Subject: Dual-arm coffee barista station for our hire fleet

We hire out catering equipment to trade fairs, hotels and shopping centres. Staff for coffee stands are hard to find, so we want a dual-arm coffee barista station that serves hot and iced milk coffees to people standing round it, with a printed picture on the foam if they ask for one. We expect to take 300 a year.

It changes venue every few days and gets hard use. It must roll through a 1400 mm double doorway, be no more than 1700 mm deep, and weigh no more than 550 kg with its appliances. The worktop has to stand at 900 mm, level with our bar counters.

Many venues offer only a single-phase 230 V supply, and we can promise 5500 W. Often there is no tap or drain. Please carry at least 12 litres of usable fresh water and room for the same amount of waste. The station must never overflow when nobody is watching.

It must work with our standard coffee machine: 430 wide, 580 deep, 600 high, 62 kg, with one steam wand. Our paper cups hold 350 ml and are 90 mm across the rim, 85 just under it, 60 at the foot and 96 high. They nest at a pitch of 6 mm. One loading should last for at least 50 cups.

Each arm must handle 1 kg of vessel and contents. There will be no fence. Anyone must be able to stop the station from any of its four sides. If the power fails, nothing may drop, yet a trapped hand must be freed by pushing the arm away.

Milk and coffee will be spilt. They must not reach the electrics, and whatever touches milk must come off for washing each day. When an arm fails, our fitter has to exchange it at the venue with hand tools.

# The design

**What the brief turns into**

One arm carries the cup while the other handles milk. The worst arm load is a 1 kg vessel at full stretch with the arm level. The worst frame load is a ride over an uneven floor. Both arms must hold without power but yield to a push.

**Who reaches what**

The coffee machine takes the rear centre of a 1170 x 1540 mm counter. Cups stand at rear left, the printer beside them, ice and water at rear right. The arms stand 892 mm apart, 358 mm behind the front edge.

Each arm has an upper arm of 266 mm and a forearm of 256.5 mm. The flange lies another 103 mm out and the cup 141 mm beyond it, so the cup's lever is 767 mm. With the sideways steps an arm covers just under 800 mm.

| Choice | Taken | Alternative | Why it loses |
|---|---|---|---|
| Who fetches ice | right arm, in the milk pitcher | left arm, in the cup | the chute is 881 mm from the left base |
| Holding the cup | open steel band, bore 86 | powered gripper | needs a drive and leads in the wet zone, and can crush paper |
| Parting cups | four turning scrolls under the stack | arm pulls a cup off | an open band cannot pull; nested cups cling |
| Joint gearing | strain wave, hollow | planetary | 5 arcmin of play would be 1.1 mm at the cup |
| Arm leads | inside the joints | along the outside | they snag in transport and collect milk |

The cup hangs by its 90 mm rim. Once it stands on the counter, the band sinks to its narrow lower part, which is under 70 mm across there and passes the band's 74 mm opening.

**Twelve joints from three sizes**

A frameless motor and the wave generator share one hollow shaft. The housing holds the flexspline and the circular spline drives the output, so 100:1 gearing gives 101:1.

| N m at the joint | J1, J2 | J3 | J4 to J6 |
|---|---|---|---|
| Weight and payload, estimated | 45, J2 only | 22 | 5.6 |
| Reducer, rated / peak | 52 / 107 | 31 / 70 | 10 / 36 |
| Motor x 101, before losses | 126 | 50.5 | 42 |
| Brake slips at, minimum | 66 | 40 | 13 |

The payload's share at the shoulder is 1 x 9.81 x 0.767 = 7.5 N m. With 70% efficiency assumed, the motors give 88, 35 and 30 N m. That covers every rated value; the peaks need short overloads, twofold at the elbow. The reducer's crossed roller bearing, 90, 80 or 70 mm across, carries the tilting load.

Peak shoulder torque at the full 180°/s would take 107 x 3.14 = 336 W. The arm's supply is held to 11 A, or 264 W, of which 185 W reach the joint at 70% efficiency, so peak torque is available only up to about half speed.

**Holding without power, yielding to a push**

A spring-driven pin drops between the points of a steel star on the motor shaft. A rigid star would hold but could trap a hand, so disc springs clamp it and let it slip. Five springs of 73 N at friction 0.1 and a summed radius of 17.9 mm give 0.1 x 365 x 0.0179 x 101 = 66 N m. Pushing a level arm up must also lift its weight: 66 + 45 = 111 N m, or 212 N at the wrist, 522 mm out. Higher friction raises this further. So each arm has a battery in the electrical box, with which the release button on its tool flange lifts the pins of J1 to J3. They take 3 x 3 = 9 W of its 24. The controller connects it a second after the supply has gone, when all pins have dropped, and for half an hour, which uses at most 12 of its 20 Wh. The push then falls to 45 / 0.522 = 86 N plus gear drag, still to be measured. An arm let go sinks while the button is pressed, so the pins must drop as soon as it is released. Whether the solenoids can pull a pin that the arm leans on must be tested too.

**Links that come apart with a driver**

A spigot enters each neck and eight radial M3 screws hold it. At 107 N m each shoulder screw takes 107 / (8 x 0.0435) = 307 N. One screw stands 2° off the even pitch, so links fit at one angle only. A stretched rubber band covers the heads.

The forearm is bonded into the elbow instead, since it never comes off there. At 10 N/mm² the bond bears π x 34² x 9 x 10 = 327 N m, against a peak of 70.

The base is screwed to a 12 mm steel plate in the frame, not to the worktop. Four M8 screws take about 107 / (2 x 0.085) = 630 N each on the pulled side.

**Dropping one cup at a time**

A gear motor turns a pinion of 36 teeth, which drives a ring of 104 and four scrolls of 18. Half a motor turn is one scroll turn, and at 30 rpm it takes a second. Blades enter above the lowest rim and wedges push that cup off the next, so that it falls into the waiting band. This needs an estimated 0.2 N m of the motor's 0.6, still to be tested.

**Keeping milk and water in their place**

- Collars stand 8 mm above the worktop round the service holes, and silicone seals the skirts round the arm bases. The milk hose's hole has no appliance over it, so milk could fall through onto the fridge, where its mains lead enters. It still needs a rubber plug, slit to let the hose out.
- The electrical box is closed but for two filtered vents and the breakers' slot. Cables enter through membranes, the mains lead through a gland.
- A lip seal keeps reducer grease from each motor; sponge gaskets seal the caps.
- One knurled nut frees the pitcher for washing. The milk hose has quick couplings and rises behind the coffee machine, which would otherwise stand over its upper end. Under the grate the rinse nozzle unscrews by hand, and the basin's liner then lifts out.
- The drains end 45 mm above the bucket's rim. Float, level and leak sensors stop the pump and the taking of orders.

**Materials and processes at 300 stations a year**

| Pieces | Material | Process | What it asks of the shape |
|---|---|---|---|
| Joint housings, elbow bends | A356 | gravity die cast round a sand core, machined | even walls, openings for the core |
| Caps, skirts, noses, basin liner | ABS | injection moulded | draft, thin walls |
| Arm tubes, output flanges, seal plates | 6061-T6 | turned | round forms |
| Rotor shafts | 42CrMo4 | turned, bearing seats ground | steps that fall towards both ends |
| Cup fork, pitcher lug, basin | 304 | laser cut, fork rolled, basin folded, all welded | open seams |
| Frame | S235 | sawn 40 x 4 tube and laser-cut plate, welded, coated | square cuts |
| Doors, panels | DC01 | laser cut, doors folded, coated | relieved corners |
| Cup scrolls | PA12 | sintered | flights and teeth in one piece |
| Worktop | acrylic solid surface on plywood | routed | flat layers |

The 1800 wrist housings a year justify a metal die. The scrolls' undercut flights would need a complicated mould for 1200 a year.

Reducers, motors, bearings, encoders, appliances, switchgear and castors are bought.

**Leads and the stop circuit**

One cable reaches a keyed socket inside each arm base. From there two power leads and a data pair run from board to board through 10 mm bores. Slack turns in the base and the tool flange take up the twist of J1 and J6.

Four stop buttons and four door switches act on a safety relay. The arms brake at once; half a second later the drive supplies open and the pins drop. A stop button also cuts the coffee machine.

**Building and exchanging**

Joints are built on the bench, then joined into arms; their caps go on once the leads are plugged in. The frame gets its electrics, water units and doors, then worktop and tower, arms, appliances and side panels. To exchange an arm, the fitter rolls back the lowest band, removes eight screws, lifts the arm and undoes its plug. J1 stays closed.

**Check against the brief**

The model below still lacks three changes asked for in this text: safety-rated drive boards, the plug in the milk hose's hole and fixings for the appliances. All three guard people and hold up its release. So does the washing of the steam wand, the spout and the basin's drain hose, a must of the brief.

| Target | Verdict |
|---|---|
| 1400 mm doorway, 1700 mm depth | met: about 1210 over the parked left elbow; 1540 deep |
| Worktop at 900 mm | met: 900, on levelling feet |
| 550 kg | met by estimate, 450 to 470 kg; to be weighed |
| 230 V, 5500 W | to be tested: other loads take about 1.6 kW, so the coffee machine may draw about 3.9 kW |
| 12 l of water and waste | met: 18.9 - 3.3 below the float = 15.6 l; waste stops at 18 l |
| Never overflows unattended | to be tested: once the pump stops, the bucket has 4 l left for melting ice; the ice maker makes that in 4 / 60 x 24 = 1.6 hours, so switches stop it at 1 kg in its bin and 1.5 kg in the dispenser. That leaves 4 - 2.5 = 1.5 l for water still in the machines and hoses, whose amount must be measured |
| 50 cups | met: 59 fit under the lid |
| Hard use, a move every few days | not shown: the appliances only rest on the worktop and the cabinet's floor, and need straps or brackets for the ride; the frame's stress on two diagonal castors must be worked out |
| Coffee machine and cup sizes | met: the machine's 430 x 580 place leaves 12 mm to the printer; the 86 mm band passes the cup's 85 mm and holds its 90 mm rim |
| Printed picture | to be tested: the arm's path into the printer, between tower and coffee machine, is not worked out yet |
| 1 kg in each arm | met by estimate; the shoulder has least in hand, 45 of 52 N m |
| Stop from four sides | met: one button on each |
| Holds without power, yields to a push | to be tested; it depends on friction, and 212 N is a hard push |
| Spills kept out | missed until the milk hose's hole is plugged; then to be tested |
| Milk parts come off | met for the pitcher, milk hose, rinse nozzle and basin liner; missed for the steam wand and spout, which are cleaned in place. Do those of the buyer's machine come off, or may they stay, and does milk enter it at the back, where the hose is taken to end? The basin's drain hose carries milk too, and how it comes off is still to be settled |
| Arm exchange with hand tools | to be tested: eight screws, then a plug undone by hand through an 87 mm bore |

Weak spots, of which I accept only the shims:

- The doors have no guard locking, so a drive may still be braking when one opens. This stays open: if a hand can reach a moving part before it stops, the doors need guard locking.
- On a bad floor two diagonal castors may carry 235 kg each, of the 250 allowed. Jolts come on top, and a ride over door sills with all appliances aboard must still show that the castors bear them; if they don't, stronger ones must go in. The trade's usual sum, with three castors on the floor, asks for 470 / 3 = 157 kg each.
- Every joint needs two shims chosen at assembly.
- Contact force on a bystander has no figure yet and must be measured before public use. The arm controllers have safety-rated limits on speed and torque, to be set from that measurement; this may cost cups per hour. The encoder readers are safety-rated too, but the drive boards between them are not, so the need is missed. Still to be worked out is a circuit that reports speed and motor current over two channels, and that on battery keeps the motors off, and each pin down until the button is pressed.

design.py (build123d, millimetres) builds the pieces and their assembly, and ends with product, the parts list, where each made piece names the folder of its shop programs. Its other words: bodies: what moves as one, the first standing still; joins: how the copies of a body hold; joints: a tree, each at 0 in the pose drawn; couples: gears, screws, belts and cables; cables: drawn only; order: each copy with the way it comes from, and how far; show: about six seconds of the product at work; yearly: how many are made in a year; spec: the ratings, loads, sizes and flows of such a product; drives: what moves each axis; tools: tool points with their payload; tolerances: datums, sizes and fits that matter, by piece. Part 1 of 5:

FILE: design.py
"""Dual-arm coffee barista station: two six-axis arms on a counter, with cup dropper, rinser and appliances."""

import math
from collections import defaultdict
from dataclasses import dataclass

from build123d import *


# ---------------------------------------------------------------- counter
TOP = 900  # height of the worktop
COUNTER_W, COUNTER_D, COUNTER_R = 1170, 1540, 200
SURFACE_T, BOARD_T = 12, 18  # solid surface on a plywood board
TUBE, TUBE_WALL, TUBE_R = 40, 4, 4  # frame tube
FRAME_X, FRAME_Y = 518, 703  # half the frame's outside
FRAME_LOW, FRAME_TOP = 80, TOP - SURFACE_T - BOARD_T
RAIL_X, RAIL_Y = FRAME_X - TUBE / 2, FRAME_Y - TUBE / 2
TOP_RAILS = (-RAIL_Y, -500, -165, 250, RAIL_Y)
LOW_RAILS = (-RAIL_Y, -260, 250, RAIL_Y)
BEARER_X = 372  # short rails under the arm plates
FLOOR_T = 4
FLOOR = FRAME_LOW + TUBE + FLOOR_T
CORNER, CORNER_T, FOOT_IN, CASTOR_IN = 160, 12, 60, 130  # plates for feet and castors
CASTOR_W = 38  # tread of a machine castor
ARM_PLATE_W, ARM_PLATE_D, ARM_PLATE_T = 166, 200, 12
SHEET = 1.5
PANEL_LOW, PANEL_TOP = FRAME_LOW + 2, FRAME_TOP - 2
DOOR_W, DOOR_H, DOOR_DEEP, DOOR_GAP, DOOR_OPEN = 503, 770, 15, 1, 173  # two at the front, two at the rear
HINGE_D, HINGE_L, HINGE_PIN, HINGE_Z = 12, 60, 16, (220, 720)
EARTH_Z, PANEL_EARTH_Z, EARTH_H, EARTH_PLATE_T, EARTH_LUG_X, EARTH_LUG_T = 620, 670, 15, 1.5, 11, 0.8  # an M6 stud, ring lug and nut for each earth lead
STOP_AT, RESET_AT, BUTTON_HOLE = (-560, 760), (-480, 760), 22.3  # a stop button in each side panel and the reset button in the right one, y and z
DOOR_STOP_X = 150  # and a stop button in one door at the front and at the rear
LOCK_D, LOCK_FLAT, LOCK_L, LOCK_CAM, LOCK_X, LOCK_REACH = 19, 16, 20, 35, 35, 23  # cam lock; its barrel under the lock plate keeps a shut door on its pins
LOCK_NUT_Z, LOCK_PLATE_W, LOCK_PLATE_H, LOCK_PLATE_T = 2, 190, 35, 4
SWITCH_X, SWITCH_UP, SWITCH_L, SWITCH_GAP = 75, 16, 45, 2  # door switches in the lock plate
FAN_AT, FAN_W, FAN_HOLE, FAN_DEEP, FAN_FLANGE, FAN_SCREW = (-220, 520), 323, 292, 150, 8, 152  # blows in through the right panel
INLET_AT = (-354, 520)  # mains gland in the floor of the electrical box
TOP_SCREWS = [(x, y) for x in (-RAIL_X, RAIL_X) for y in (-600, -250, 250, 600)]

# ---------------------------------------------------------------- rinser, display, cups
TRAY_Y, TRAY_W, TRAY_D = -280, 410, 200
BASIN_W, BASIN_D, BASIN_DEEP = 339, 179, 48
BASIN_FLOOR = TOP - BASIN_DEEP + SHEET
LINER_W, LINER_D, LINER_T, LINER_LIP = 332, 172, 2, 8  # lifts out of the basin for washing; its outside at the floor
LINER_FLOOR = BASIN_FLOOR + LINER_T
GRATE_W, GRATE_D, GRATE_T, GRATE_HOLE, GRATE_SUNK = 326, 166, 2, 140, 1
SLOT_W, SLOT_ARC, SLOT_STEP, SLOT_RINGS = 4, 10, 17, ((79, 8), (89, 7), (99, 6))  # each ring's radius, and its slots on either side
NOZZLE_D, NOZZLE_H, NOZZLE_M, NOZZLE_SEAM = 12, 90, 10, 68
NOZZLE_FOOT_D, NOZZLE_FOOT_H, NOZZLE_FLATS, NOZZLE_RING = 20, 8, 17, 12  # the foot clamps the liner, on an O-ring
DRAIN_X, DRAIN_D, DRAIN_L = 110, 20, 35
PILL_Y, PILL_W, PILL_D, GLASS_T = -590, 392, 106, 3
PILL_BODY_W, PILL_BODY_D, PILL_BODY_H = 366, 80, 22
CUP_D, CUP_WALL_D, CUP_FOOT, CUP_H, CUP_RIM, CUP_PITCH = 90, 85, 60, 96, 3, 6
SERVED_AT = (478, -556)
PITCHER_R, PITCHER_MOUTH, PITCHER_H = 41, 39, 130

# ---------------------------------------------------------------- appliances and tower
COFFEE_W, COFFEE_D, COFFEE_H, COFFEE_Y = 430, 580, 600, -100
ICE_AT, ICE_W, ICE_D, ICE_H = (384, 10), 250, 440, 585
PRINTER_AT = (-330, 215)
SERVICE_HOLES, SERVICE_D, SERVICE_RISE = [(0, 420), (ICE_AT[0], 330), (PRINTER_AT[0], 185), (0, 540)], 60, 8  # pipes and leads rise through collars; the last is for the milk hose, behind the coffee machine
TOWER_AT, TOWER_R, TOWER_H = (-466, 30), 109, 672
STAND_R, STAND_WALL, TOWER_PLATE_T, TOWER_FOOT, TOWER_SHELF = 107, 1.5, 4, 42, 284
STAND_BACK, BAY_HALF, BAY_TOP, BAY_CORNER = 187, 79, 270, 30  # the column faces this angle, and the bay opens opposite
NICHE_R, NICHE_X = 112, 52  # the bay's back wall, and its distance from the axis
TOWER_SCREWS = [(10, 80), (58, -78), (-75, 10)]
TOWER_LEAD, LEAD_HOLE, LEAD_WAY, BUSH_L = (5, 55), 16, 24, 6.5  # the dropper's leads rise here
TOWER_EARTH = (46, 64)
HOUSING_H, TOWER_LID_H, SPUN_T, SPUN_CORNER = 105, 30, 1, 2
SHROUD_D, GUIDE_TUBE_D, CLEAR_WALL, GUIDE_FLANGE_T, STACK_CUPS = 212, 100, 3, 6, 45  # the tube takes 59 cups

# ---------------------------------------------------------------- cup dropper; z from the top of its base, x towards the column
DROPPER_R, DROPPER_T, OUTLET_D = 102, 6, 100
PILLAR_R, PILLAR_L, PILLAR_STUD = 86, 90, 12
MODULE, RING_TEETH, SCROLL_TEETH, PINION_TEETH, GEAR_W, BACKLASH = 1, 104, 18, 36, 6, 0.15
SCROLL_AT, PINION_AT = (MODULE * (RING_TEETH + teeth) / 2 for teeth in (SCROLL_TEETH, PINION_TEETH))
RING_BORE, RING_PLAY, PINION_HUB_D, PINION_H, PINION_Z = 93, 0.3, 18, 13.5, 0.5
SCROLL_CORE, SCROLL_FLIGHT = SCROLL_AT - CUP_D / 2 - 0.5, SCROLL_AT - CUP_WALL_D / 2 - 0.4  # the core clears the rims, the flights reach in between them
SCROLL_H, BLADE_TOP, BLADE_T, WEDGE_DROP, LEDGE_T = 29.7, 27, 1.4, 12, 2.5
LEDGE_TURN, BLADE_TURN = (45, 140), (135, 190, 395)  # degrees from rest at which the ledge, and the blade's tip, wedge and end, face the cups
DROP_MOTOR_D, DROP_MOTOR_L, DROP_PILOT, DROP_SHAFT, DROP_FLAT, DROP_BOLT_R = 28, 80, 12, 6, 2.5, 11
SENSOR_H, SENSOR_POST, DROPPER_LEAD = 6, 15, (79, -34)
INDEX_BEAM, INDEX_BACK = (SCROLL_CORE + SCROLL_FLIGHT) / 2, 25  # one sensor looks past a scroll's core, through the way of its wedge
CATCH_Z, CATCH_HEADING = TOP + 205, 140  # the fork waits here under the stack

# ---------------------------------------------------------------- cabinet's contents
GEAR_BOX_Y, GEAR_BOX_Z, GEAR_BOX_DEEP, GEAR_PLATE_T = (275, 658), (FLOOR, 850), 150, 2  # closed box round the mains gear
LID_BAR, LID_BAR_T, LID_SCREW_Y, LID_LIP = 25, 4, 150, 10  # the walls and the lower bar are seam-welded to the floor, as a sill against water
ENTRY_AT, ENTRY_PITCH, ENTRY_COLUMNS, ENTRY_ROWS, ENTRY_T = (-376, 232), 16, 4, 10, 8  # cable entry plate in the box's front wall, x and z
VENT_X, VENT_Z, VENT_D, VENT_PITCH = -385, (240, 770), 76, 71.5  # a fan blows in low through the box's rear wall, and the air leaves high
BOX_FAN_W, BOX_FAN_T, BOX_FAN_HUB, BOX_FILTER_T = 80, 25, 34, 6
CABLE_RISE_Y = 143  # the cables rise in rows between here and the box
MAIN_SWITCH_AT, MAIN_SHAFT = (610, 630), 8  # on its back, y and z; the shaft reaches a handle outside the left panel
GEAR_X = -FRAME_X + TUBE + GEAR_PLATE_T  # face that the electrics stand on
DIN_L, SHORT_DIN_L, RAIL_RISE = 240, 180, 90  # the breakers' rail stands on pillars, so their levers come through the lid
RAILS = {"breakers": (556, 770, SHORT_DIN_L, RAIL_RISE), "contactors": (372, 770, SHORT_DIN_L, 0), "controls": (402, 630, DIN_L, 0)}  # y, z, length, rise
BOXES = {  # name: width, height, depth, places (y, z)
    "Arm controller": (180, 128, 47, [(373, 490), (562, 490)]),
    "Arm supply": (115, 215, 50, [(345, 290), (470, 290)]),
    "Main computer": (110, 180, 60, [(593, 290)]),
    "Release battery": (58, 46, 80, [(562, 175), (623, 175)]),
}
MODULES = {  # name: width, depth, rail, places (y)
    "Mains breaker": (36, 70, "breakers", [610]), "Branch breakers": (108, 70, "breakers", [538]),
    "Appliance contactor": (45, 70, "contactors", [418]), "Drive contactor": (45, 80, "contactors", [372, 326]),
    "Earth terminal": (24, 50, "controls", [490]), "Display supply": (18, 58, "controls", [466]), "Control supply": (35, 58, "controls", [437]),
    "Safety relay": (45, 110, "controls", [395]), "Service controller": (72, 60, "controls", [335]),
}
MODULE_H, MODULE_FRONT = 88, 44
ICE_MAKER_AT, FRIDGE_AT, BOTTLE_AT, BUCKET_AT = (280, 300), (-90, 430), (-230, -470), (130, -430)
PUMP_AT, VALVE_AT, MANIFOLD_AT, UNIT_SCREW_X = (-110, -170), (40, -170), (-110, -20), 40
SPILL_AT, SPILL_W, SPILL_D, SPILL_H, SPILL_T = (-35, -455), 700, 350, 30, 3  # tray under bottle and bucket
BOTTLE_H, BUCKET_H, LANCE_CAP = 490, 360, 10
AIR_GAP, HOSE_PLATE_T, HOSE_END = 45, 4, 8  # the drains end so far above the bucket's rim, held by a plate that hangs from the frame
HOSE_PLATE_Z = FLOOR + SPILL_T + BUCKET_H + AIR_GAP + HOSE_END
DRAIN_HOSES, BASIN_HOSE_D, BASIN_HOSE_HOLE = [(-70, 60), (-40, 60), (50, 60)], DRAIN_D + 6, 32  # from the bucket's centre, where the basin's hose ends
DRAIN_POST_AT, LEVEL_SENSOR_AT = (100, TOP_RAILS[1] - BUCKET_AT[1]), (-30, -70)
PROBES_AT, PROBE_H = [(-60, -320, FLOOR + SPILL_T), (-220, -40, FLOOR)], 15  # leak probes in the tray and on the floor

# ---------------------------------------------------------------- arms
ARM_X, ARM_Y = 446, -412
SHOULDER_Z, UPPER_ARM, FOREARM, ELBOW_STEP = 138, 266, 256.5, 102.5
POSE = {"left": (23, -15.5, 114.5, -99, -66, 0), "right": (8.5, 6.5, -109.5, 100, 75, 112)}
LIMITS = (360, 175, 150, 360, 360, 360)  # each joint's own; the taught paths keep the arm off the counter
SPEED, RATIO, PAYLOAD = 180, 100, 1
GAP = 1  # between a housing and the neck that it turns
BAND_W, BAND_T, NECK_L, NECK_WALL, SPIGOT_L, SPIGOT_PLAY = 7, 1, 9.5, 5, 9, 0.1
BAND_STRETCH, COUPLING_SCREWS, COUPLING_KEY, COUPLING_Z = 0.3, 8, 2, 3.3
SINK_D, SINK_HEAD, SINK_LAND = 5.8, 5.5, 0.3  # countersink and head of ISO 14581 M3
WALL, RIM_WALL, SEAT_T, DECK_T = 3.5, 2.8, 10, 6
RIM_SLANT, CAP_WALL, CAP_ROUND, CAP_BEAD, CAP_GAP = 10, 2, 3.5, 0.8, 1.3
GASKET_T = 2  # sponge, squeezed into the gap under the cap
FACET_Y, FACET_SLANT = 33, 13  # two flats on the wrist caps
CAP_PAD_D = 6.5  # the cap sits on its standoffs with these pads
POST_LOW, POST_HIGH, PCB_T, PCB_BELOW_TOP = 20, 20, 1.6, 24
BEARING_BORE, BEARING_D, BEARING_W = 17, 26, 5  # 6803
BEARING_SEAT, JOURNAL = BEARING_D + 0.02, BEARING_BORE + 0.01  # H7 and k5: only the inner rings are pressed
LIP_R, LIP_T = 12, 1  # the rear bearing is bonded against this lip and locates the rotor
PRELOAD_ROOM, PRELOAD_T = 1.3, 0.25  # the front bearing floats on a wave spring, 2.2 high when free
FRONT_FLOOR = BEARING_W + PRELOAD_ROOM
CREEP_GROOVE, CREEP_GROOVE_Z = 0.85, (-2.7, -1.3)  # a greased O-ring in its seat grips that bearing's outer ring with about 7 N, so it can float but not creep
SHAFT_BORE, WAVE_BORE, WIRE_TUBE_D, WIRE_TUBE_END, WIRE_TUBE_BORE = 14, 19, 13, 12, 10
SHAFT_END, FAST_RING_Z, SHAFT_TOP, SLOW_RING_Z, RING_TOP, RING_FIT = 16, 8, 11, 12.6, 16, 0.03  # the encoder rings are lightly pressed up to shoulders
RING_SHIM = 0.6  # chosen from 0.1 to 1.2 once the tube's shoulder is measured from the standoffs, for a reading gap of 0.6 +-0.1
SEAL_BORE, SEAL_D, SEAL_W, SEAL_WEB, SEAL_LEDGE = 22, 35, 7, 2.5, 1.5  # lip seal between reducer and motor, DIN 3760
SEAL_SUNK, SEAL_RELIEF = 0.1, 0.3  # the seal plate's rim lies below the reducer's seat, and its face clears the flexing brim
COLLAR_H, COLLAR_PLAY, COLLAR_GROOVE, COLLAR_GROOVE_Z = 3, 0.15, 0.7, (1.8, 3.2)  # the output's collar turns in the housing's mouth with an O-ring
BOND = 0.025  # film of retaining compound
GEAR_GRIP = 17  # thickness of the reducer's outer ring
STAR_R, STAR_ROOT, STAR_T, STAR_TOOTH = 27, 15, 2, 5
CLIP_T, CLIP_GROOVE, CLIP_GROOVE_W = 1, 16.2, 1.1  # DIN 471, 17 x 1
DISC_D, DISC_BORE, DISC_T, DISC_FREE = 27.7, 17.3, 0.4, 1  # nested disc springs on the star: each gives 73 to 80 N from 0.3 to 0.6 of squeeze
DISC_SQUEEZE, DISC_BITE, BRAKE_SHIM = 0.4, 0.15, 0.3  # the shim is chosen from 0.1 to 0.6, for this squeeze +-0.05
STAR_Z = 1.3  # above the deck
STAR_SPACER_BORE, STAR_SPACER_D, STAR_SPACER_L = 17.2, 19.8, LIP_T + STAR_Z  # from the rear bearing's inner ring to the star
BRAKE_R, BRAKE_ANGLE, BRAKE_LUG = 26, 120, (5, 11)
LEAD_ANGLE, LEAD_R, BRAKE_LEAD_ANGLE, BRAKE_LEAD_R = 240, 32, 80, 34  # where the motor's and the brake's leads rise past the board
MOTOR_TERMINAL, BRAKE_PLUG = (1, -29), (-1.7, 29.4)  # on top of the board
TERMINAL_PITCH, TERMINAL_MOUTH, TERMINAL_H = 5, 5, 4  # the motor's screw terminal, for 1.5 mm2, 17.5 A
POWER_X, POWER_Y, POWER_PITCH, POWER_L, POWER_H = 16.5, 10.7, 5, 22, 2.6  # keyed XT30 plugs for 24 V, 15 A: their pads, their length when mated, their wires' height
CAN_PLUGS = {-1: (-27.3, 9.6), 1: (27.3, 13.6)}  # keyed JST GH plugs
TOOL_POWER_Y, TOOL_POWER_PITCH, TOOL_POWER_L, TOOL_POWER_H, TOOL_CAN = -0.6, 3.96, 15, 4.5, (0, -6)  # the tool board's keyed JST VH and GH plugs
GUIDE_D, GUIDE_FOOT, GUIDE_TOP = 15, 3.5, 7.3
GRIP_D, GRIP_T, GRIP_SLOT, GRIP_SQUEEZE = 13, 3, (2.5, 7.5), 0.4  # rubber grips hold the leads at both ends of each board, and keep the twist off its plugs
NOTCH_W, NOTCH_BACK = 20, 3  # the leads rise from the port through this notch in the board
ARM_SOCKET_AT, ARM_SOCKET_M, ARM_SOCKET_NOSE, ARM_SOCKET_TAIL, ARM_PLUG_EXIT = (0, -22), 20, 17, 40, (20, 27)  # in the arm plate, inside the base
BASE_R, BASE_T, BASE_BOLT_R = 70, 10, 60  # flange sunk in the worktop
BASE_SUNK = TOP - FRAME_TOP - ARM_PLATE_T
SKIRT_R, SKIRT_H, SKIRT_HOLE, SKIRT_WALL = 100, 23, 54.5, 2.5
UPPER_TUBE_R, FORE_TUBE_R, TUBE_BORE_R = 33, 32.5, 29.5
FORE_SWELLS = (85, 22)  # the forearm swells over these lengths into the elbow and the wrist
ELBOW_PORT, ELBOW_WALL = 55.5, 4.5
FLANGE_L, FLANGE_FACE_R, FLANGE_BOSS, FLANGE_BOLT_R, FLANGE_END_R = 51, 31.5, 7, 25, 37.5
FLANGE_SIDE_Z, FLANGE_LEDGE, FLANGE_RECESS_R, TOOL_PCB_R, TOOL_PCB_SCREW = -23, -34, 21, 29, 25
PILOT_D, PILOT_DEEP = 31.5, 4  # H7 centring recess of ISO 9409-1-50
CLAMP_R, CLAMP_T, CLAMP_SPIGOT_R, CLAMP_SPIGOT_L, CLAMP_GRIP = 31, 18, 27, 6, 9
TONGUE_X, TONGUE_T, TONGUE_W, TONGUE_END = -16, 10, 18, 52
TANG_T, TANG_START = 4, 28
TANG_SCREWS = [(-4, 33), (4, 33), (-4, 40), (4, 40), (0, 47)]
LUG_W, LUG_T, LUG_WEB, LUG_WRAP, LUG_END, LUG_TONGUE_END = 12, 10, 7, 84, 125, 56  # the pitcher's saddle
LUG_PINS, LUG_STUD, LUG_STUD_L = (33, 51), 42, 30  # it sits on two pins, and a knurled nut frees it for washing
CUP_Z, CUP_TOP = 141, -7  # the cup's axis ahead of the flange, its rim just below the tool axis
FORK_BORE, FORK_T, FORK_H, FORK_WRAP, FORK_END_R = 86, 2, 14, 240, 5
NOSE_ROOT, NOSE_ROUND, CUP_NOSE_END, PITCHER_NOSE_END, PITCHER_Z = 0.6 - FLANGE_BOSS, 4, 95, 132, 93
NOSE_WALL, NOSE_RIB, NOSE_RIBS, NOSE_PAD, NOSE_PLAY = 2.5, 1.5, 6, 7, 0.1  # ribs centre the nose on its clamp, and its screw goes through a pad
PITCHER_TOP = 70  # the pitcher's mouth above the tool axis
PITCHER_X = TONGUE_X - LUG_WEB - PITCHER_R


@dataclass(frozen=True)
class Size:
    """One size of joint. z runs along its axis from the side port's centre, the cap is at +z, the port at +x."""

    name: str
    r: float  # barrel
    out: float  # output end below the port's axis
    port: float  # end of the side port
    top: float  # top of the cap
    rim: float  # slanted rim, on the axis
    neck: float  # radius of the side port
    posts: tuple  # angles of the cap's screws
    frame: int  # of the strain wave gear; this and all that follows
    gear_r: float
    gear_l: float
    ring_screws: int  # the bolt circles of the standard hat-type unit
    out_screws: int
    out_bolt_r: float
    stator_r: float
    stack: float
    coil: float  # end windings beyond the stack
    gap_r: float
    hub_r: float
    motor: float  # N m
    rated: float
    peak: float
    discs: int  # disc springs on the brake star
    grams: tuple  # outer ring, spline, wave generator, stack, windings, magnet ring

    pitch_r = property(lambda s: round(s.frame * 1.27, 1))
    spline_r = property(lambda s: s.gear_r - 10)
    ring_bolt_r = property(lambda s: s.gear_r - 3)
    mouth_r = property(lambda s: s.r - 3)
    seal_r = property(lambda s: s.pitch_r + 1.9)
    spigot_r = property(lambda s: s.neck - NECK_WALL)
    band_bore = property(lambda s: s.neck - BAND_T - BAND_STRETCH)
    seat = property(lambda s: s.gear_l - s.out)
    pcb = property(lambda s: s.top - PCB_BELOW_TOP)
    deck = property(lambda s: s.pcb - POST_LOW)
    stack_top = property(lambda s: s.deck - DECK_T - 7)
    post_r = property(lambda s: s.r - 7.5)
    way_r = property(lambda s: (s.stator_r + s.r) / 2)
    springs_top = property(lambda s: s.deck + STAR_Z + STAR_T + DISC_FREE - DISC_SQUEEZE + (s.discs - 1) * DISC_T)


SHOULDER = Size("Shoulder", 50, 61, 60, 59, 41.5, 48.5, (40, 130, 220, 310), 20, 45, 29, 12, 16, 31, 35, 18, 5, 25.5, 20, 1.25, 52, 107, 5, (470, 330, 90, 160, 103, 113))
ELBOW = Size("Elbow", 45, 52, 55, 60, 37.5, 43, (60, 180, 300), 17, 40, 26.5, 12, 16, 27, 30, 10, 4.5, 21.5, 16.5, 0.5, 31, 70, 3, (350, 220, 60, 68, 70, 54))
WRIST = Size("Wrist", 40, 51, 50.5, 63, 36, 39, (60, 180, 300), 14, 35, 23.5, 8, 8, 22, 25, 14, 4, 17.5, 13, 0.42, 10, 36, 1, (280, 135, 35, 69, 43, 49))
ARM = (SHOULDER, SHOULDER, ELBOW, WRIST, WRIST, WRIST)
BASE_H = BASE_SUNK + SHOULDER_Z - SHOULDER.out - GAP
ELBOW_NECK = ELBOW_STEP - ELBOW.out - GAP
UPPER_TUBE_L = UPPER_ARM - SHOULDER.port - ELBOW.port
FORE_TUBE_L = FOREARM - ELBOW_PORT - WRIST.port

# ---------------------------------------------------------------- shared features
LOW = (Align.CENTER, Align.CENTER, Align.MIN)
HIGH = (Align.CENTER, Align.CENTER, Align.MAX)
UP, DOWN = (0, 0, 1), (0, 0, -1)
FLIP = Rot(180, 0, 0)
ALL_ROUND = (0, 90, 180, 270)
PITCH = {3: 0.5, 4: 0.7, 5: 0.8, 6: 1, 8: 1.25, 12: 1.75}
CLEAR = {3: 3.4, 4: 4.5, 5: 5.5, 6: 6.6, 8: 9, 12: 13.5}


@dataclass(frozen=True)
class Bore:
    """A hole that enters at the origin of its place and runs along that place's -z."""

    place: Location
    d: float
    depth: float
    tap: float = 0  # depth of thread; d is then the thread's size
    sink: float = 0  # countersink's diameter
    ream: bool = False
    flat: bool = False  # a counterbore
    pitch: float = 0

    core = property(lambda h: round(h.d - (h.pitch or PITCH[h.d]), 1) if h.tap else h.d)


def drill(holes):
    cutters = []
    for h in holes:
        steps = [(h.d / 2, -h.tap), (h.core / 2, -h.tap)] if h.tap else []
        mouth = [(h.sink / 2, 2), (h.sink / 2, 0), (h.d / 2, (h.d - h.sink) / 2)] if h.sink else [(h.d / 2, 0)]
        cutters.append(h.place * revolve(section([(0, mouth[0][1]), *mouth, *steps, (h.core / 2, -h.depth), (0, -h.depth)]), Axis.Z, mode=Mode.PRIVATE))
    if cutters:
        add(cutters, mode=Mode.SUBTRACT)


def sunk(hole):
    """Where a countersunk M3 screw comes to sit in its hole."""
    return hole.place * Pos(0, 0, SINK_LAND - (hole.sink - SINK_HEAD) / 2)


def counterbore(place, screw, depth, thickness):
    return [Bore(place, CLEAR[screw], thickness + 1.5), Bore(place, 2 * screw, depth, flat=True)]


def polar(r, angle, z=0):
    return Rot(0, 0, angle) * Pos(r, 0, z)


def circle_of(r, count, z=0, start=0):
    return [polar(r, start + k * 360 / count, z) for k in range(count)]


def radial(r, angle, z):
    """A place on a cylinder whose +z points outward."""
    return polar(r, angle, z) * Rot(0, 90, 0)


def chamfered(points):
    """A closed outline of (r, z) or (r, z, chamfer), with its corners broken."""
    out = []
    for k, p in enumerate(points):
        if len(p) == 2:
            out.append(p)
            continue
        for q in (points[k - 1], points[(k + 1) % len(points)]):
            f = p[2] / math.dist(p[:2], q[:2])
            out.append((p[0] + (q[0] - p[0]) * f, p[1] + (q[1] - p[1]) * f))
    return out


def section(points, plane=Plane.XZ):
    with BuildSketch(plane) as sketch:
        with BuildLine():
            Polyline(*chamfered(points), close=True)
        make_face()
    return sketch.sketch


def turned(points, holes=()):
    with BuildPart() as piece:
        revolve(section(points), Axis.Z)
        drill(holes)
    return piece.part


def ring_outline(inner, outer, low, high, edge=0.3):
    return [(inner, low, edge), (outer, low, edge), (outer, high, edge), (inner, high, edge)]


def block(x0, x1, y0, y1, z0, z1, mode=Mode.ADD):
    with Locations(((x0 + x1) / 2, (y0 + y1) / 2, (z0 + z1) / 2)):
        Box(abs(x1 - x0), abs(y1 - y0), abs(z1 - z0), mode=mode)


def post(r, z0, z1, x=0, y=0, mode=Mode.ADD):
    with Locations((x, y, z0)):
        Cylinder(r, z1 - z0, align=LOW, mode=mode)


def sector(inner, outer, facing, half, z):
    with BuildSketch(Plane.XY.offset(z)) as sketch:
        with BuildLine():
            arcs = [CenterArc((0, 0), r, facing - half, 2 * half) for r in (inner, outer)]
            Line(arcs[0] @ 0, arcs[1] @ 0)
            Line(arcs[0] @ 1, arcs[1] @ 1)
        make_face()
    return sketch.sketch


def plate(outline, thickness, holes=()):
    with BuildPart() as piece:
        extrude(outline, thickness)
        drill(holes)
    return piece.part


# ---------------------------------------------------------------- the coupling between links
# A neck has its origin at its mouth, with +z pointing out of it. A spigot enters it, and radial screws hold it.
def coupling_places(r):
    """The first screw stands a little off the even pitch, so that the links fit at one angle only."""
    return [radial(r, (k + 0.5) * 360 / COUPLING_SCREWS + (COUPLING_KEY if k == 0 else 0), -COUPLING_Z) for k in range(COUPLING_SCREWS)]


def neck_holes(s, at):
    return [Bore(at * p, CLEAR[3], NECK_WALL, sink=SINK_D) for p in coupling_places(s.neck - BAND_T)]


def spigot_holes(s, at, depth, tap):
    return [Bore(at * p, 3, depth, tap) for p in coupling_places(s.spigot_r)]


def neck_outline(s):
    """From the band's shoulder round the mouth to the end of the bore."""
    seat = s.neck - BAND_T
    return [(seat, -BAND_W), (seat, 0, 0.3), (s.spigot_r, 0, 0.5), (s.spigot_r, -NECK_L)]


def neck(s, banded=True):
    """A neck into which a tube is bonded has no band."""
    outside = [(s.neck, -BAND_W), *neck_outline(s)[:2]] if banded else [(s.neck, 0, 0.3)]
    return turned([(s.neck, -NECK_L), *outside, *neck_outline(s)[2:]])


def port_place(s):
    return Pos(s.port, 0, 0) * Rot(0, 90, 0)


def rim_plane(s, above=0):
    return Plane(Pos(0, 0, s.rim + above) * Rot(0, -RIM_SLANT, 0))


# ---------------------------------------------------------------- joint: made pieces
def housing_bore(s):
    """The turned seats, from the output end to the deck: mouth, reducer, seal plate, stator, windings, rear bearing."""
    mouth = [(s.mouth_r, -s.out, 0.5)] + ([(s.mouth_r, -s.out + 4), (s.gear_r, -s.out + 4, 0.5)] if s.mouth_r > s.gear_r else [])
    ledge, web = s.stator_r + SEAL_LEDGE, s.seat + SEAL_WEB
    return mouth + [(s.gear_r, s.seat), (ledge, s.seat, 0.3), (ledge, web), (s.stator_r, web, 0.3), (s.stator_r, s.stack_top), (s.stator_r - 1, s.stack_top),
                    (s.stator_r - 1, s.deck - DECK_T), (BEARING_SEAT / 2, s.deck - DECK_T, 0.4), (BEARING_SEAT / 2, s.deck - LIP_T), (LIP_R, s.deck - LIP_T), (LIP_R, s.deck)]


def ring_bolts(s, z):
    return circle_of(s.ring_bolt_r, s.ring_screws, z, 180 / s.ring_screws)


def out_bolts(s, z=0):
    """They stand between the coupling's radial screws."""
    return circle_of(s.out_bolt_r, s.out_screws, z, 180 / COUPLING_SCREWS + 180 / s.out_screws + COUPLING_KEY / 2)


def housing_holes(s):
    brake = polar(BRAKE_R, BRAKE_ANGLE, s.deck)
    return ([Bore(p * FLIP, 3, SEAT_T + 3, SEAT_T + 1) for p in ring_bolts(s, s.seat)]
            + [Bore(p, 3, DECK_T + 3, DECK_T + 1) for p in [*(polar(s.post_r, a, s.deck) for a in s.posts), brake * Pos(*BRAKE_LUG)]]
            + [Bore(brake, 5, 3.5)] + neck_holes(s, port_place(s)))


def housing_rooms(s):
    """What the core leaves open round the motor: the jacket, two windows in the deck, and the way in from the port."""
    inner, outer = s.stator_r + WALL, s.r - WALL
    with BuildPart() as rooms:
        with BuildSketch(Plane.XZ):
            with Locations((s.way_r, s.seat + SEAT_T)):
                RectangleRounded(outer - inner, s.deck - DECK_T - s.seat - SEAT_T, 2, align=(Align.CENTER, Align.MIN))
        revolve(axis=Axis.Z)
        extrude(sector(inner + 0.3, outer - 0.3, 0, 32, s.deck - DECK_T - 3), DECK_T + 8)
        extrude(sector(min(s.stator_r - 4, 27), outer - 0.3, LEAD_ANGLE, 12 if s is SHOULDER else 23, s.stack_top + 2), DECK_T + 10)
        block(inner + 1, s.r + 3, -9, 9, -10, min(10, s.deck - DECK_T - 1.5))
    return rooms.part


def port_room(s, radius, end):
    with BuildPart() as room:
        with Locations(Rot(0, 90, 0)):
            Cylinder(radius, end, align=LOW)
        Cylinder(s.r - 0.2, 4 * s.r, rotation=(0, 0, 180), mode=Mode.SUBTRACT)
    return room.part


def housing(s):
    with BuildPart() as piece:
        with Locations((0, 0, -s.out)):
            Cylinder(s.r, s.out + s.top, align=LOW, rotation=(0, 0, 180))
        chamfer(piece.edges().sort_by(Axis.Z)[0], 1)
        split(bisect_by=rim_plane(s), keep=Keep.BOTTOM)
        with Locations(Rot(0, 90, 0)):
            Cylinder(s.neck, s.port - NECK_L, align=LOW)
        add(port_room(s, s.spigot_r - 1.5, s.port), mode=Mode.SUBTRACT)
        add(port_place(s) * neck(s))
        revolve(section([(0, -s.out - 1), (s.r - 2, -s.out - 1), (s.r - 2, -s.out), *housing_bore(s), (s.r - RIM_WALL, s.deck), (s.r - RIM_WALL, s.top), (0, s.top)]), Axis.Z, mode=Mode.SUBTRACT)
        add(housing_rooms(s), mode=Mode.SUBTRACT)
        drill(housing_holes(s))
    return piece.part


def cap_facets(s, wall):
    for k in (-1, 1) if s is WRIST else ():
        split(bisect_by=Plane(Pos(0, k * FACET_Y, s.top - wall) * Rot(-k * FACET_SLANT, 0, 0)), keep=Keep.BOTTOM)


def cap_skin(s):
    """The cap as a solid, drafted 1.5 degrees from below its rim."""
    low, lean = s.rim - 12, math.tan(math.radians(1.5))
    with BuildPart() as skin:
        revolve(section([(0, low), (s.r + 0.3, low), (s.r + 0.3 - lean * (s.top - low), s.top), (0, s.top)]), Axis.Z)
        fillet(skin.edges().filter_by(GeomType.CIRCLE).sort_by(Axis.Z)[-1], CAP_ROUND)
        cap_facets(s, 0)
        with BuildPart() as bead:
            revolve(section([(0, low), (s.r + CAP_BEAD + 0.3, low), (s.r + CAP_BEAD + 0.3 - lean * (s.top - low), s.top), (0, s.top)]), Axis.Z)
            split(bisect_by=rim_plane(s, CAP_GAP + 3.5), keep=Keep.BOTTOM)
            fillet(bead.faces().filter_by(GeomType.PLANE).sort_by(Axis.Z)[-1].edges(), 0.6)
    return skin.part


def cap_room(s):
    low, high, lean = s.rim - 14, s.top - CAP_WALL, math.tan(math.radians(1.5))
    with BuildPart() as room:
        revolve(section([(0, low), (s.r - CAP_WALL + 0.3, low), (s.r - CAP_WALL + 0.3 - lean * (high - low), high), (0, high)]), Axis.Z)
        fillet(room.edges().filter_by(GeomType.CIRCLE).sort_by(Axis.Z)[-1], CAP_ROUND - CAP_WALL)
        cap_facets(s, CAP_WALL)
        pad = s.pcb + PCB_T + POST_HIGH
        with Locations(*[polar(s.post_r, a, pad) for a in s.posts]):
            Cone(CAP_PAD_D / 2, CAP_PAD_D / 2 + 0.1, high - pad, align=LOW, mode=Mode.SUBTRACT)
    return room.part


def cap_holes(s):
    """The screws lie flush, and are painted like the cap."""
    return [Bore(polar(s.post_r, a, s.top), CLEAR[3], 3, sink=SINK_D + 2 * SINK_LAND) for a in s.posts]


def cap(s):
    with BuildPart() as piece:
        add(cap_skin(s))
        add(cap_room(s), mode=Mode.SUBTRACT)
        split(bisect_by=rim_plane(s, CAP_GAP), keep=Keep.TOP)
        drill(cap_holes(s))
    return piece.part


def cap_gasket(s):
    """Closed-cell EPDM sponge with a sticky back, oval like the slanted rim on which it lies."""
    longer = 1 / math.cos(math.radians(RIM_SLANT))
    with BuildSketch() as outline:
        for r, mode in ((s.r, Mode.ADD), (s.r - RIM_WALL, Mode.SUBTRACT)):
            SlotOverall(2 * r * longer, 2 * r, mode=mode)
    return plate(outline.sketch, GASKET_T)


def seal_plate_outline(s):
    """It shuts the reducer's grease in. Its rim is bonded into the housing with flange sealant, behind the reducer's ring."""
    rim, brim, hub, floor = s.stator_r + SEAL_LEDGE - 0.02, s.spline_r + 0.3, SEAL_D / 2 + 3, SEAL_W + 0.3
    return [(SEAL_D / 2, SEAL_RELIEF, 0.5), (brim, SEAL_RELIEF), (brim, SEAL_SUNK), (rim, SEAL_SUNK, 0.3),
            (rim, SEAL_WEB, 0.3), (hub, SEAL_WEB), (hub, floor + 1.2, 0.3), (SEAL_BORE / 2 + 2, floor + 1.2, 0.3), (SEAL_BORE / 2 + 2, floor), (SEAL_D / 2, floor)]


def seal_plate(s):
    return turned(seal_plate_outline(s))


def output_outline(s, grooved=True):
    """In the neck's frame: spigot, collar with its O-ring, pilot for the circular spline, O-ring recess, front bearing with its O-ring, cable tube."""
    spigot, collar, floor, (low, high) = s.spigot_r - SPIGOT_PLAY / 2, s.mouth_r - COLLAR_PLAY, GAP - FRONT_FLOOR, COLLAR_GROOVE_Z
    groove = [(collar, low), (collar - COLLAR_GROOVE, low), (collar - COLLAR_GROOVE, high), (collar, high)] if grooved else []
    seat, (back, front) = BEARING_SEAT / 2, CREEP_GROOVE_Z
    creep = [(seat, front), (seat + CREEP_GROOVE, front), (seat + CREEP_GROOVE, back), (seat, back)] if grooved else []
    return [(WIRE_TUBE_END / 2 + BOND, -SPIGOT_L, 0.5), (spigot, -SPIGOT_L, 0.6), (spigot, 0), (collar, 0, 0.3), *groove, (collar, GAP + COLLAR_H, 0.2), (s.spline_r + 0.01, GAP + COLLAR_H, 0.4), (s.spline_r + 0.01, GAP),
            (s.seal_r, GAP), (s.seal_r, GAP - 0.75), (seat, GAP - 0.75, 0.3), *creep, (seat, floor), (WIRE_TUBE_END / 2 + BOND, floor, 0.2)]


def output_screws(s):
    return out_bolts(s, GAP - 6)


def output_holes(s):
    return ([h for p in output_screws(s) for h in counterbore(p * Pos(0, 0, -SPIGOT_L - GAP + 6) * FLIP, 3, SPIGOT_L + GAP - 6, SPIGOT_L + GAP)]
            + spigot_holes(s, Pos(), 9, 7.5))


def output_flange(s):
    return turned(output_outline(s), output_holes(s))


def clip_level(s):
    return s.springs_top + BRAKE_SHIM


def clip_groove(s):
    """The springs push the circlip against the outer wall of its groove."""
    outer = clip_level(s) + CLIP_T
    return outer - CLIP_GROOVE_W, outer


def shaft_outline(s, grooves=True):
    """Front bearing, wave generator (pressed), lip seal, magnet ring (bonded), rear bearing, circlip, encoder ring."""
    journal, wave, low, ring, end = JOURNAL / 2, WAVE_BORE / 2 + 0.015, s.stack_top - s.stack - 2, (SHAFT_END + RING_FIT) / 2, s.deck + SHAFT_TOP
    inner, outer = clip_groove(s)
    clip = [(journal, inner), (CLIP_GROOVE / 2, inner), (CLIP_GROOVE / 2, outer), (journal, outer)]
    return [(SHAFT_BORE / 2, -s.out - BEARING_W, 0.2), (journal, -s.out - BEARING_W, 0.4), (journal, -s.out), (wave, -s.out, 0.3), (wave, -s.out + 14), (SEAL_BORE / 2 - 1, -s.out + 14), (SEAL_BORE / 2, -s.out + 17),
            (SEAL_BORE / 2, low - 2), (s.hub_r + 1.5, low - 2, 0.3), (s.hub_r + 1.5, low), (s.hub_r - 0.02, low), (s.hub_r - 0.02, s.stack_top + 2, 0.5), (9.7, s.stack_top + 2),
            (9.7, s.deck - DECK_T), (journal, s.deck - DECK_T), *(clip if grooves else []), (journal, s.deck + FAST_RING_Z), (ring, s.deck + FAST_RING_Z), (ring, end, 0.3), (SHAFT_BORE / 2, end, 0.2)]


def rotor_shaft(s):
    return turned(shaft_outline(s))


def wire_tube_outline(s):
    """It is bonded in the output flange up to one shoulder, carries the output encoder's ring on the other, and keeps the wires off the spinning shaft."""
    low, foot, seat, high = -s.out - GAP - SPIGOT_L, -s.out - FRONT_FLOOR, s.deck + SLOW_RING_Z - RING_SHIM, s.pcb + PCB_T + 2
    bore, end, ring = WIRE_TUBE_BORE / 2, WIRE_TUBE_END / 2, (WIRE_TUBE_END + RING_FIT) / 2
    return [(bore, low, 0.3), (end, low, 0.3), (end, foot), (WIRE_TUBE_D / 2, foot), (WIRE_TUBE_D / 2, seat), (ring, seat), (ring, high, 0.3), (bore, high, 0.3)]


def wire_tube(s):
    return turned(wire_tube_outline(s))


def pcb_outline(s):
    with BuildSketch() as outline:
        Circle(s.r - WALL)
        with Locations((s.r, 0)):
            RectangleRounded(2 * (s.r - s.way_r + NOTCH_BACK), NOTCH_W, 2, mode=Mode.SUBTRACT)
        for r, angle, width in ((LEAD_R, LEAD_ANGLE, 10), (BRAKE_LEAD_R, BRAKE_LEAD_ANGLE, 6)):
            with Locations(polar(r - 1.8, angle)):
                RectangleRounded(s.r, width, 1.2, align=(Align.MIN, Align.CENTER), mode=Mode.SUBTRACT)
        Circle(GUIDE_D / 2, mode=Mode.SUBTRACT)
        with Locations(*[polar(s.post_r, a) for a in s.posts]):
            Circle(1.6, mode=Mode.SUBTRACT)
    return outline.sketch


def drive_board(s):
    return plate(pcb_outline(s), PCB_T)


def band(s):
    """Its bore is 0.6 to 0.8% under the seat, on which it is stretched."""
    return turned([(s.band_bore, -BAND_W), (s.neck - 0.1, -BAND_W), (s.neck - 0.1, -0.1), (s.band_bore, -0.1)])


# The guide's foot is shut in between the board and the output encoder's ring.
GUIDE_OUTLINE = [(WIRE_TUBE_END / 2 + 0.1, -GUIDE_FOOT), (GUIDE_D / 2 + 0.8, -GUIDE_FOOT), (GUIDE_D / 2 + 0.8, 0), (GUIDE_D / 2 + 0.04, 0), (GUIDE_D / 2 + 0.04, GUIDE_TOP, 0.3),
                 (GRIP_D / 2, GUIDE_TOP, 0.3), (GRIP_D / 2, GUIDE_TOP - GRIP_T), (WIRE_TUBE_END / 2 + 0.1, GUIDE_TOP - GRIP_T)]


def make_tube_guide():
    return turned(GUIDE_OUTLINE)


def make_lead_grip():
    """Its seat in the tube guide squeezes the slot shut on the three leads."""
    with BuildSketch() as outline:
        Circle((GRIP_D + GRIP_SQUEEZE) / 2)
        SlotOverall(*GRIP_SLOT[::-1], rotation=90, mode=Mode.SUBTRACT)
    return plate(outline.sketch, GRIP_T)


def make_lead_grommet():
    """It does the same in the board's notch."""
    with BuildSketch() as outline:
        with Locations((-GRIP_SQUEEZE / 2, 0)):
            RectangleRounded(2 * NOTCH_BACK, NOTCH_W + GRIP_SQUEEZE, 2.2)
        SlotOverall(*GRIP_SLOT[::-1], rotation=90, mode=Mode.SUBTRACT)
    return plate(outline.sketch, GRIP_T)


def star_outline():
    with BuildSketch() as outline:
        Circle(STAR_ROOT)
        with PolarLocations(STAR_R / 2, 6, start_angle=30):
            Rectangle(STAR_R, STAR_TOOTH)
        fillet([v for v in outline.vertices() if math.hypot(v.X, v.Y) < STAR_ROOT + 1], 3)
        fillet([v for v in outline.vertices() if math.hypot(v.X, v.Y) > STAR_R - 1], 1)
        Circle(BEARING_BORE / 2 + 0.15, mode=Mode.SUBTRACT)
    return outline.sketch


def make_brake_star():
    return plate(star_outline(), STAR_T)


def star_spacer_outline(stock=0):
    inner, outer, high = STAR_SPACER_BORE / 2, STAR_SPACER_D / 2, STAR_SPACER_L + stock
    return [(inner, -stock), (outer, -stock), (outer, high), (inner, high)]


def make_star_spacer():
    """The star slips on it. Through it the disc springs clamp the rear bearing's inner ring against the shaft's shoulder."""
    return turned(star_spacer_outline())


def make_shoulder_housing():
    return housing(SHOULDER)


def make_shoulder_cap():
    return cap(SHOULDER)


def make_shoulder_cap_gasket():
    return cap_gasket(SHOULDER)


def make_shoulder_seal_plate():
    return seal_plate(SHOULDER)


def make_shoulder_output_flange():
    return output_flange(SHOULDER)


def make_shoulder_rotor_shaft():
    return rotor_shaft(SHOULDER)


def make_shoulder_cable_tube():
    return wire_tube(SHOULDER)


def make_shoulder_drive_board():
    return drive_board(SHOULDER)


def make_shoulder_seam_band():
    return band(SHOULDER)


def make_elbow_housing():
    return housing(ELBOW)


def make_elbow_cap():
    return cap(ELBOW)


def make_elbow_cap_gasket():
    return cap_gasket(ELBOW)


def make_elbow_seal_plate():
    return seal_plate(ELBOW)


def make_elbow_output_flange():
    return output_flange(ELBOW)


def make_elbow_rotor_shaft():
    return rotor_shaft(ELBOW)


def make_elbow_cable_tube():
    return wire_tube(ELBOW)


def make_elbow_drive_board():
    return drive_board(ELBOW)


def make_elbow_seam_band():
    return band(ELBOW)


def make_wrist_housing():
    return housing(WRIST)


def make_wrist_cap():
    return cap(WRIST)


def make_wrist_cap_gasket():
    return cap_gasket(WRIST)


def make_wrist_seal_plate():
    return seal_plate(WRIST)


def make_wrist_output_flange():
    return output_flange(WRIST)


def make_wrist_rotor_shaft():
    return rotor_shaft(WRIST)


def make_wrist_cable_tube():
    return wire_tube(WRIST)


def make_wrist_drive_board():
    return drive_board(WRIST)


def make_wrist_seam_band():
    return band(WRIST)


# ---------------------------------------------------------------- joint: bought units
def flexspline(s):
    """Hat-shaped flexspline, with the outer ring of the crossed roller bearing."""
    face = s.gear_l - GEAR_GRIP
    outline = [(s.pitch_r - 0.6, 2), (s.pitch_r, 2), (s.pitch_r, s.gear_l - 2), (s.spline_r + 0.3, s.gear_l - 2), (s.spline_r + 0.3, face),
               (s.gear_r - 0.01, face, 0.3), (s.gear_r - 0.01, s.gear_l, 0.6), (s.pitch_r - 0.6, s.gear_l)]
    return turned(outline, [Bore(p, CLEAR[3], GEAR_GRIP) for p in ring_bolts(s, s.gear_l)])


def circular_spline(s):
    """With the inner ring of the crossed roller bearing."""
    outline = [(s.pitch_r + 0.2, 0), (s.spline_r, 0, 0.5), (s.spline_r, s.gear_l - 2.3), (s.pitch_r + 0.2, s.gear_l - 2.3)]
    return turned(outline, [Bore(p * FLIP, 3, 8) for p in out_bolts(s)])


def wave_generator(s):
    return turned(ring_outline(WAVE_BORE / 2, s.pitch_r - 0.8, 3, 14, 0.5))


def stator(s):
    with BuildPart() as piece:
        revolve(section(ring_outline(s.gap_r, s.stator_r - 0.03, -s.stack, 0, 0.4)), Axis.Z)
        with PolarLocations(s.gap_r, 18):
            Box(2.4, 1.2, 3 * s.stack, mode=Mode.SUBTRACT)
    return piece.part


def windings(s):
    with BuildPart() as piece:
        for low in (0, -s.stack - s.coil):
            revolve(section(ring_outline(s.gap_r + 1.3, s.stator_r - 2, low, low + s.coil, 1)), Axis.Z)
    return piece.part


def magnet_ring(s):
    return turned(ring_outline(s.hub_r, s.gap_r - 0.6, -s.stack - 2, 2, 0.5))


def make_bearing_inner():
    return turned(ring_outline(BEARING_BORE / 2, 9.95, 0, BEARING_W))


def make_bearing_outer():
    return turned(ring_outline(10.15, BEARING_D / 2, 0, BEARING_W))


def o_ring_bore(s):
    return round(2 * s.seal_r - 2.1, 1)


def collar_ring_bore(s):
    return 2 * s.mouth_r - 2


def o_ring(bore):
    with BuildPart() as piece:
        Torus(bore / 2 + 0.5, 0.5)
    return piece.part


def make_shaft_seal():
    """The air side lies on z = 0; the sprung lip faces the grease."""
    r, h, w = SEAL_BORE / 2, (SEAL_D - SEAL_BORE) / 2, SEAL_W
    ring = [(0.93, 0), (1, 0.1), (1, 0.9), (0.93, 1), (0.76, 1), (0.72, 0.95), (0.72, 0.28)]
    lip = [(0.3, 0.28), (0.25, 0.42), (0.3, 0.56), (0.3, 0.76), (0.36, 0.8), (0.36, 0.88), (0.3, 0.95), (0.23, 0.95), (0, 0.72), (0.205, 0.28), (0.22, 0)]
    return turned([(r + a * h, b * w) for a, b in ring] + [(r + a * w, b * w) for a, b in lip])


def make_circlip():
    with BuildPart() as piece:
        post(10.4, 0, CLIP_T)
        block(-5, 5, -11.5, -7, 0, CLIP_T)
        post(CLIP_GROOVE / 2, 0, CLIP_T, mode=Mode.SUBTRACT)
        block(-1.65, 1.65, -12, 0, 0, CLIP_T, Mode.SUBTRACT)
    return piece.part

def make_brake_spring():
    height = DISC_FREE - DISC_SQUEEZE
    return turned([(DISC_BORE / 2, height - DISC_T), (DISC_D / 2, -DISC_BITE), (DISC_D / 2, DISC_T - DISC_BITE), (DISC_BORE / 2, height)])


def make_bearing_spring():
    under = [(r, 0 if r > 11.7 else PRELOAD_ROOM + 0.2 - PRELOAD_T) for r in (10.5, 11.1, 12.15, 12.75)]
    return turned(under + [(r, z + PRELOAD_T) for r, z in under[::-1]])


def washer(bore, d, thickness):
    return turned([(bore / 2, 0), (d / 2, 0), (d / 2, thickness), (bore / 2, thickness)])


def make_brake_solenoid():
    """Spigot and lug on the deck, a sleeve with a window for the star, and the coil."""
    with BuildPart() as piece:
        post(2.47, -3, 0)
        post(5, 0, 8)
        block(0, BRAKE_LUG[0], 0, BRAKE_LUG[1], 0, 0.7)
        post(3.5, 0, 3, *BRAKE_LUG)
        post(6.5, 8, 17.5)
        block(-6, 1.8, -6, 6, 0.8, 7.5, Mode.SUBTRACT)
        post(1.55, 7, 15, -1, mode=Mode.SUBTRACT)
        drill([Bore(Pos(*BRAKE_LUG, 3), CLEAR[3], 3)])
    return piece.part


def make_brake_pin():
    with BuildPart() as piece:
        post(1.5, 4, 15, -1)
        post(2.2, 4, 7.5, -1)
    return piece.part


def make_motor_encoder_ring():
    return turned([(SHAFT_END / 2, FAST_RING_Z, 0.2), (17, FAST_RING_Z, 0.5), (17, RING_TOP), (13, RING_TOP), (13, SHAFT_TOP), (SHAFT_END / 2, SHAFT_TOP)])


def make_output_encoder_ring():
    return turned(ring_outline(WIRE_TUBE_END / 2, 12, SLOW_RING_Z, RING_TOP, 0.2))


def make_encoder_reader():
    with BuildPart() as piece:
        block(-6, 6, 8.5, 19, -3.4, 0)
    return piece.part


def standoff(length):
    with BuildPart() as piece:
        with BuildSketch():
            RegularPolygon(2.75, 6, major_radius=False)
        extrude(amount=length)
        post(1.5, -6, 0)
        post(1.5, length - 8, length, mode=Mode.SUBTRACT)
    return piece.part


def screw(standard, d, length):
    """ISO 4762 cap, ISO 7380 button, ISO 14581 countersunk and ISO 4026 set screws, and wood screws."""
    r, tip = d / 2, (d / 2, -length, 0.12 * d)
    if standard == "ISO4762":
        head, top = [(r, 0), ({3: 2.75, 4: 3.5, 5: 4.25, 8: 6.5}[d], 0), ({3: 2.75, 4: 3.5, 5: 4.25, 8: 6.5}[d], d, 0.1 * d)], d
    elif standard == "ISO7380":
        head, top = [(r, 0), (0.95 * d, 0), (0.95 * d, 0.1 * d), (0.72 * d, 0.38 * d), (0.42 * d, 0.55 * d)], 0.55 * d
    elif standard == "ISO4026":
        head, top = [(r, 0)], 0
    elif standard == "ISO14581":
        head, top = [(r, r - SINK_HEAD / 2 - SINK_LAND), (SINK_HEAD / 2, -SINK_LAND), (SINK_HEAD / 2, 0)], 0
    else:
        head, top = [(r, -r), (d, 0)], 0
    with BuildPart() as piece:
        revolve(section([(0, -length), tip, *head, (0, top)]), Axis.Z)
        with BuildSketch(Plane.XY.offset(top)):
            RegularPolygon((0.4 if standard == "ISO4762" else 0.3) * d, 6, major_radius=False)
        extrude(amount=-0.4 * d, mode=Mode.SUBTRACT)
    return piece.part


# ---------------------------------------------------------------- links
BASE_NECK = Pos(0, 0, BASE_H)
BASE_BELL = [(61, BASE_T), (56.5, 24), (53.5, 40), (50.5, 60), (49, 76), (SHOULDER.neck, BASE_H - BAND_W)]
BASE_OUTLINE = [(47, 0, 0.5), (BASE_R, 0, 0.5), (BASE_R, BASE_T, 0.5), *BASE_BELL, *[(p[0], p[1] + BASE_H, *p[2:]) for p in neck_outline(SHOULDER)], (SHOULDER.spigot_r, 78), (47, 42)]
BASE_BOLTS = circle_of(BASE_BOLT_R, 4, BASE_T, 45)
BASE_SCALLOP_D = 20
BASE_HOLES = [Bore(p, CLEAR[8], BASE_T + 3) for p in BASE_BOLTS] + neck_holes(SHOULDER, BASE_NECK)


def make_arm_base():
    with BuildPart() as piece:
        revolve(section(BASE_OUTLINE), Axis.Z)
        with Locations(*BASE_BOLTS):
            Cylinder(BASE_SCALLOP_D / 2, BASE_H, align=LOW, mode=Mode.SUBTRACT)
        drill(BASE_HOLES)
    return piece.part


def skirt_dome(inside):
    """The skirt's outer or inner surface as a solid: a rounded edge, a shallow shoulder, a cove up to the base."""
    w = SKIRT_WALL * inside
    with BuildPart() as dome:
        with BuildSketch(Plane.XZ):
            with BuildLine():
                curve = Spline((SKIRT_R - 1.3 * w, 0), (93 - 0.6 * w, 7 - 0.8 * w), (80, 11.5 - w), (66 - 0.3 * w, 15 - w), (SKIRT_HOLE + 2.5 - w, SKIRT_H - 0.6 * w))
                Polyline(curve @ 1, (0, (curve @ 1).Y), (0, 0), curve @ 0)
            make_face()
        revolve(axis=Axis.Z)
    return dome.part


def skirt_throat():
    return turned([(0, 5), (SKIRT_HOLE + 0.9, 5), (SKIRT_HOLE, SKIRT_H + 1), (0, SKIRT_H + 1)])


def make_base_skirt():
    with BuildPart() as piece:
        add(skirt_dome(0))
        add(skirt_dome(1), mode=Mode.SUBTRACT)
        add(skirt_throat(), mode=Mode.SUBTRACT)
    return piece.part


def tube_end(s):
    return [(TUBE_BORE_R, -SPIGOT_L, 0.5), (s.spigot_r - SPIGOT_PLAY / 2, -SPIGOT_L, 0.6), (s.spigot_r - SPIGOT_PLAY / 2, 0), (s.neck, 0, 0.3)]


def arm_tube_outline(length, near, far):
    """Each end is measured from the shoulder of its own spigot."""
    return near + [(p[0], length - p[1], *p[2:]) for p in far[::-1]]


UPPER_OUTLINE = arm_tube_outline(UPPER_TUBE_L, *[tube_end(s) + [(s.neck, collar), (UPPER_TUBE_R + 1.5, collar + flare), (UPPER_TUBE_R, collar + flare + 4)] for s, collar, flare in ((SHOULDER, 2, 15), (ELBOW, 3, 8))])
FORE_OUTLINE = arm_tube_outline(FORE_TUBE_L, *[tube_end(WRIST) + [(WRIST.neck, 1.5), (FORE_TUBE_R, swell)] for swell in FORE_SWELLS])
UPPER_HOLES = spigot_holes(SHOULDER, Pos(), 10, 8) + spigot_holes(ELBOW, Pos(0, 0, UPPER_TUBE_L) * FLIP, 11, 10)
FORE_PIN = radial(WRIST.neck, 180, -SPIGOT_L / 2)  # the tube is bonded into the elbow, and a pin at the back clocks and secures it
FORE_HOLES = [Bore(FORE_PIN * Pos(0, 0, -NECK_WALL), 4, 8, ream=True)] + spigot_holes(WRIST, Pos(0, 0, FORE_TUBE_L) * Rot(0, 180, 0), 7, 6)


def forearm_swells():
    """Two arcs that leave the plain tube without a kink and rise to its collars."""
    return [Edge.make_tangent_arc(FORE_OUTLINE[k], (0, way), FORE_OUTLINE[k + way]) for k, way in ((5, -1), (6, 1))]


def make_upper_arm_tube():
    return turned(UPPER_OUTLINE, UPPER_HOLES)


def make_forearm_tube():
    with BuildPart() as piece:
        with BuildSketch(Plane.XZ):
            with BuildLine():
                Polyline(*chamfered(FORE_OUTLINE[7:] + FORE_OUTLINE[:5]))
                Line(*FORE_OUTLINE[5:7])
                add(forearm_swells())
            make_face()
        revolve(axis=Axis.Z)
        drill(FORE_HOLES)
    return piece.part


ELBOW_NECKS = ((ELBOW, Pos(0, 0, ELBOW_NECK)), (WRIST, Pos(ELBOW_PORT, 0, 0) * Rot(0, 90, 0)))
ELBOW_HOLES = neck_holes(*ELBOW_NECKS[0]) + [Bore(ELBOW_NECKS[1][1] * FORE_PIN, 4, NECK_WALL + 3.5, ream=True)]
ELBOW_ROWS = ((0, 89), (11, 90), (22, 93), (34, 96), (45, 96), (56, 92), (68, 85.5), (79, 80.5), (90, 79))  # angle about the inner corner, distance to the outside


def elbow_bend(inside):
    """The bend between the two necks, or the room in it."""
    corner = Pos(ELBOW_PORT - NECK_L, 0, ELBOW_NECK - NECK_L)
    with BuildPart() as bend:
        for angle, far in ELBOW_ROWS:
            f = angle / 90
            wall = inside * (NECK_WALL + 1.5 - (NECK_WALL + 1.5 - ELBOW_WALL) * math.sin(math.pi * f))
            near, half = 3 - 2 * f, ELBOW.neck + (WRIST.neck - ELBOW.neck) * f * f
            with BuildSketch(Plane(corner * Rot(0, -angle, 0) * Pos(-(far + near) / 2, 0, 0))):
                Ellipse((far - near) / 2 - wall, half - wall)
        loft()
    return bend.part


def make_elbow_bend():
    with BuildPart() as piece:
        add(elbow_bend(0))
        add(elbow_bend(1), mode=Mode.SUBTRACT)
        for s, at in ELBOW_NECKS:
            add(at * neck(s, s is ELBOW))
        drill(ELBOW_HOLES)
    return piece.part
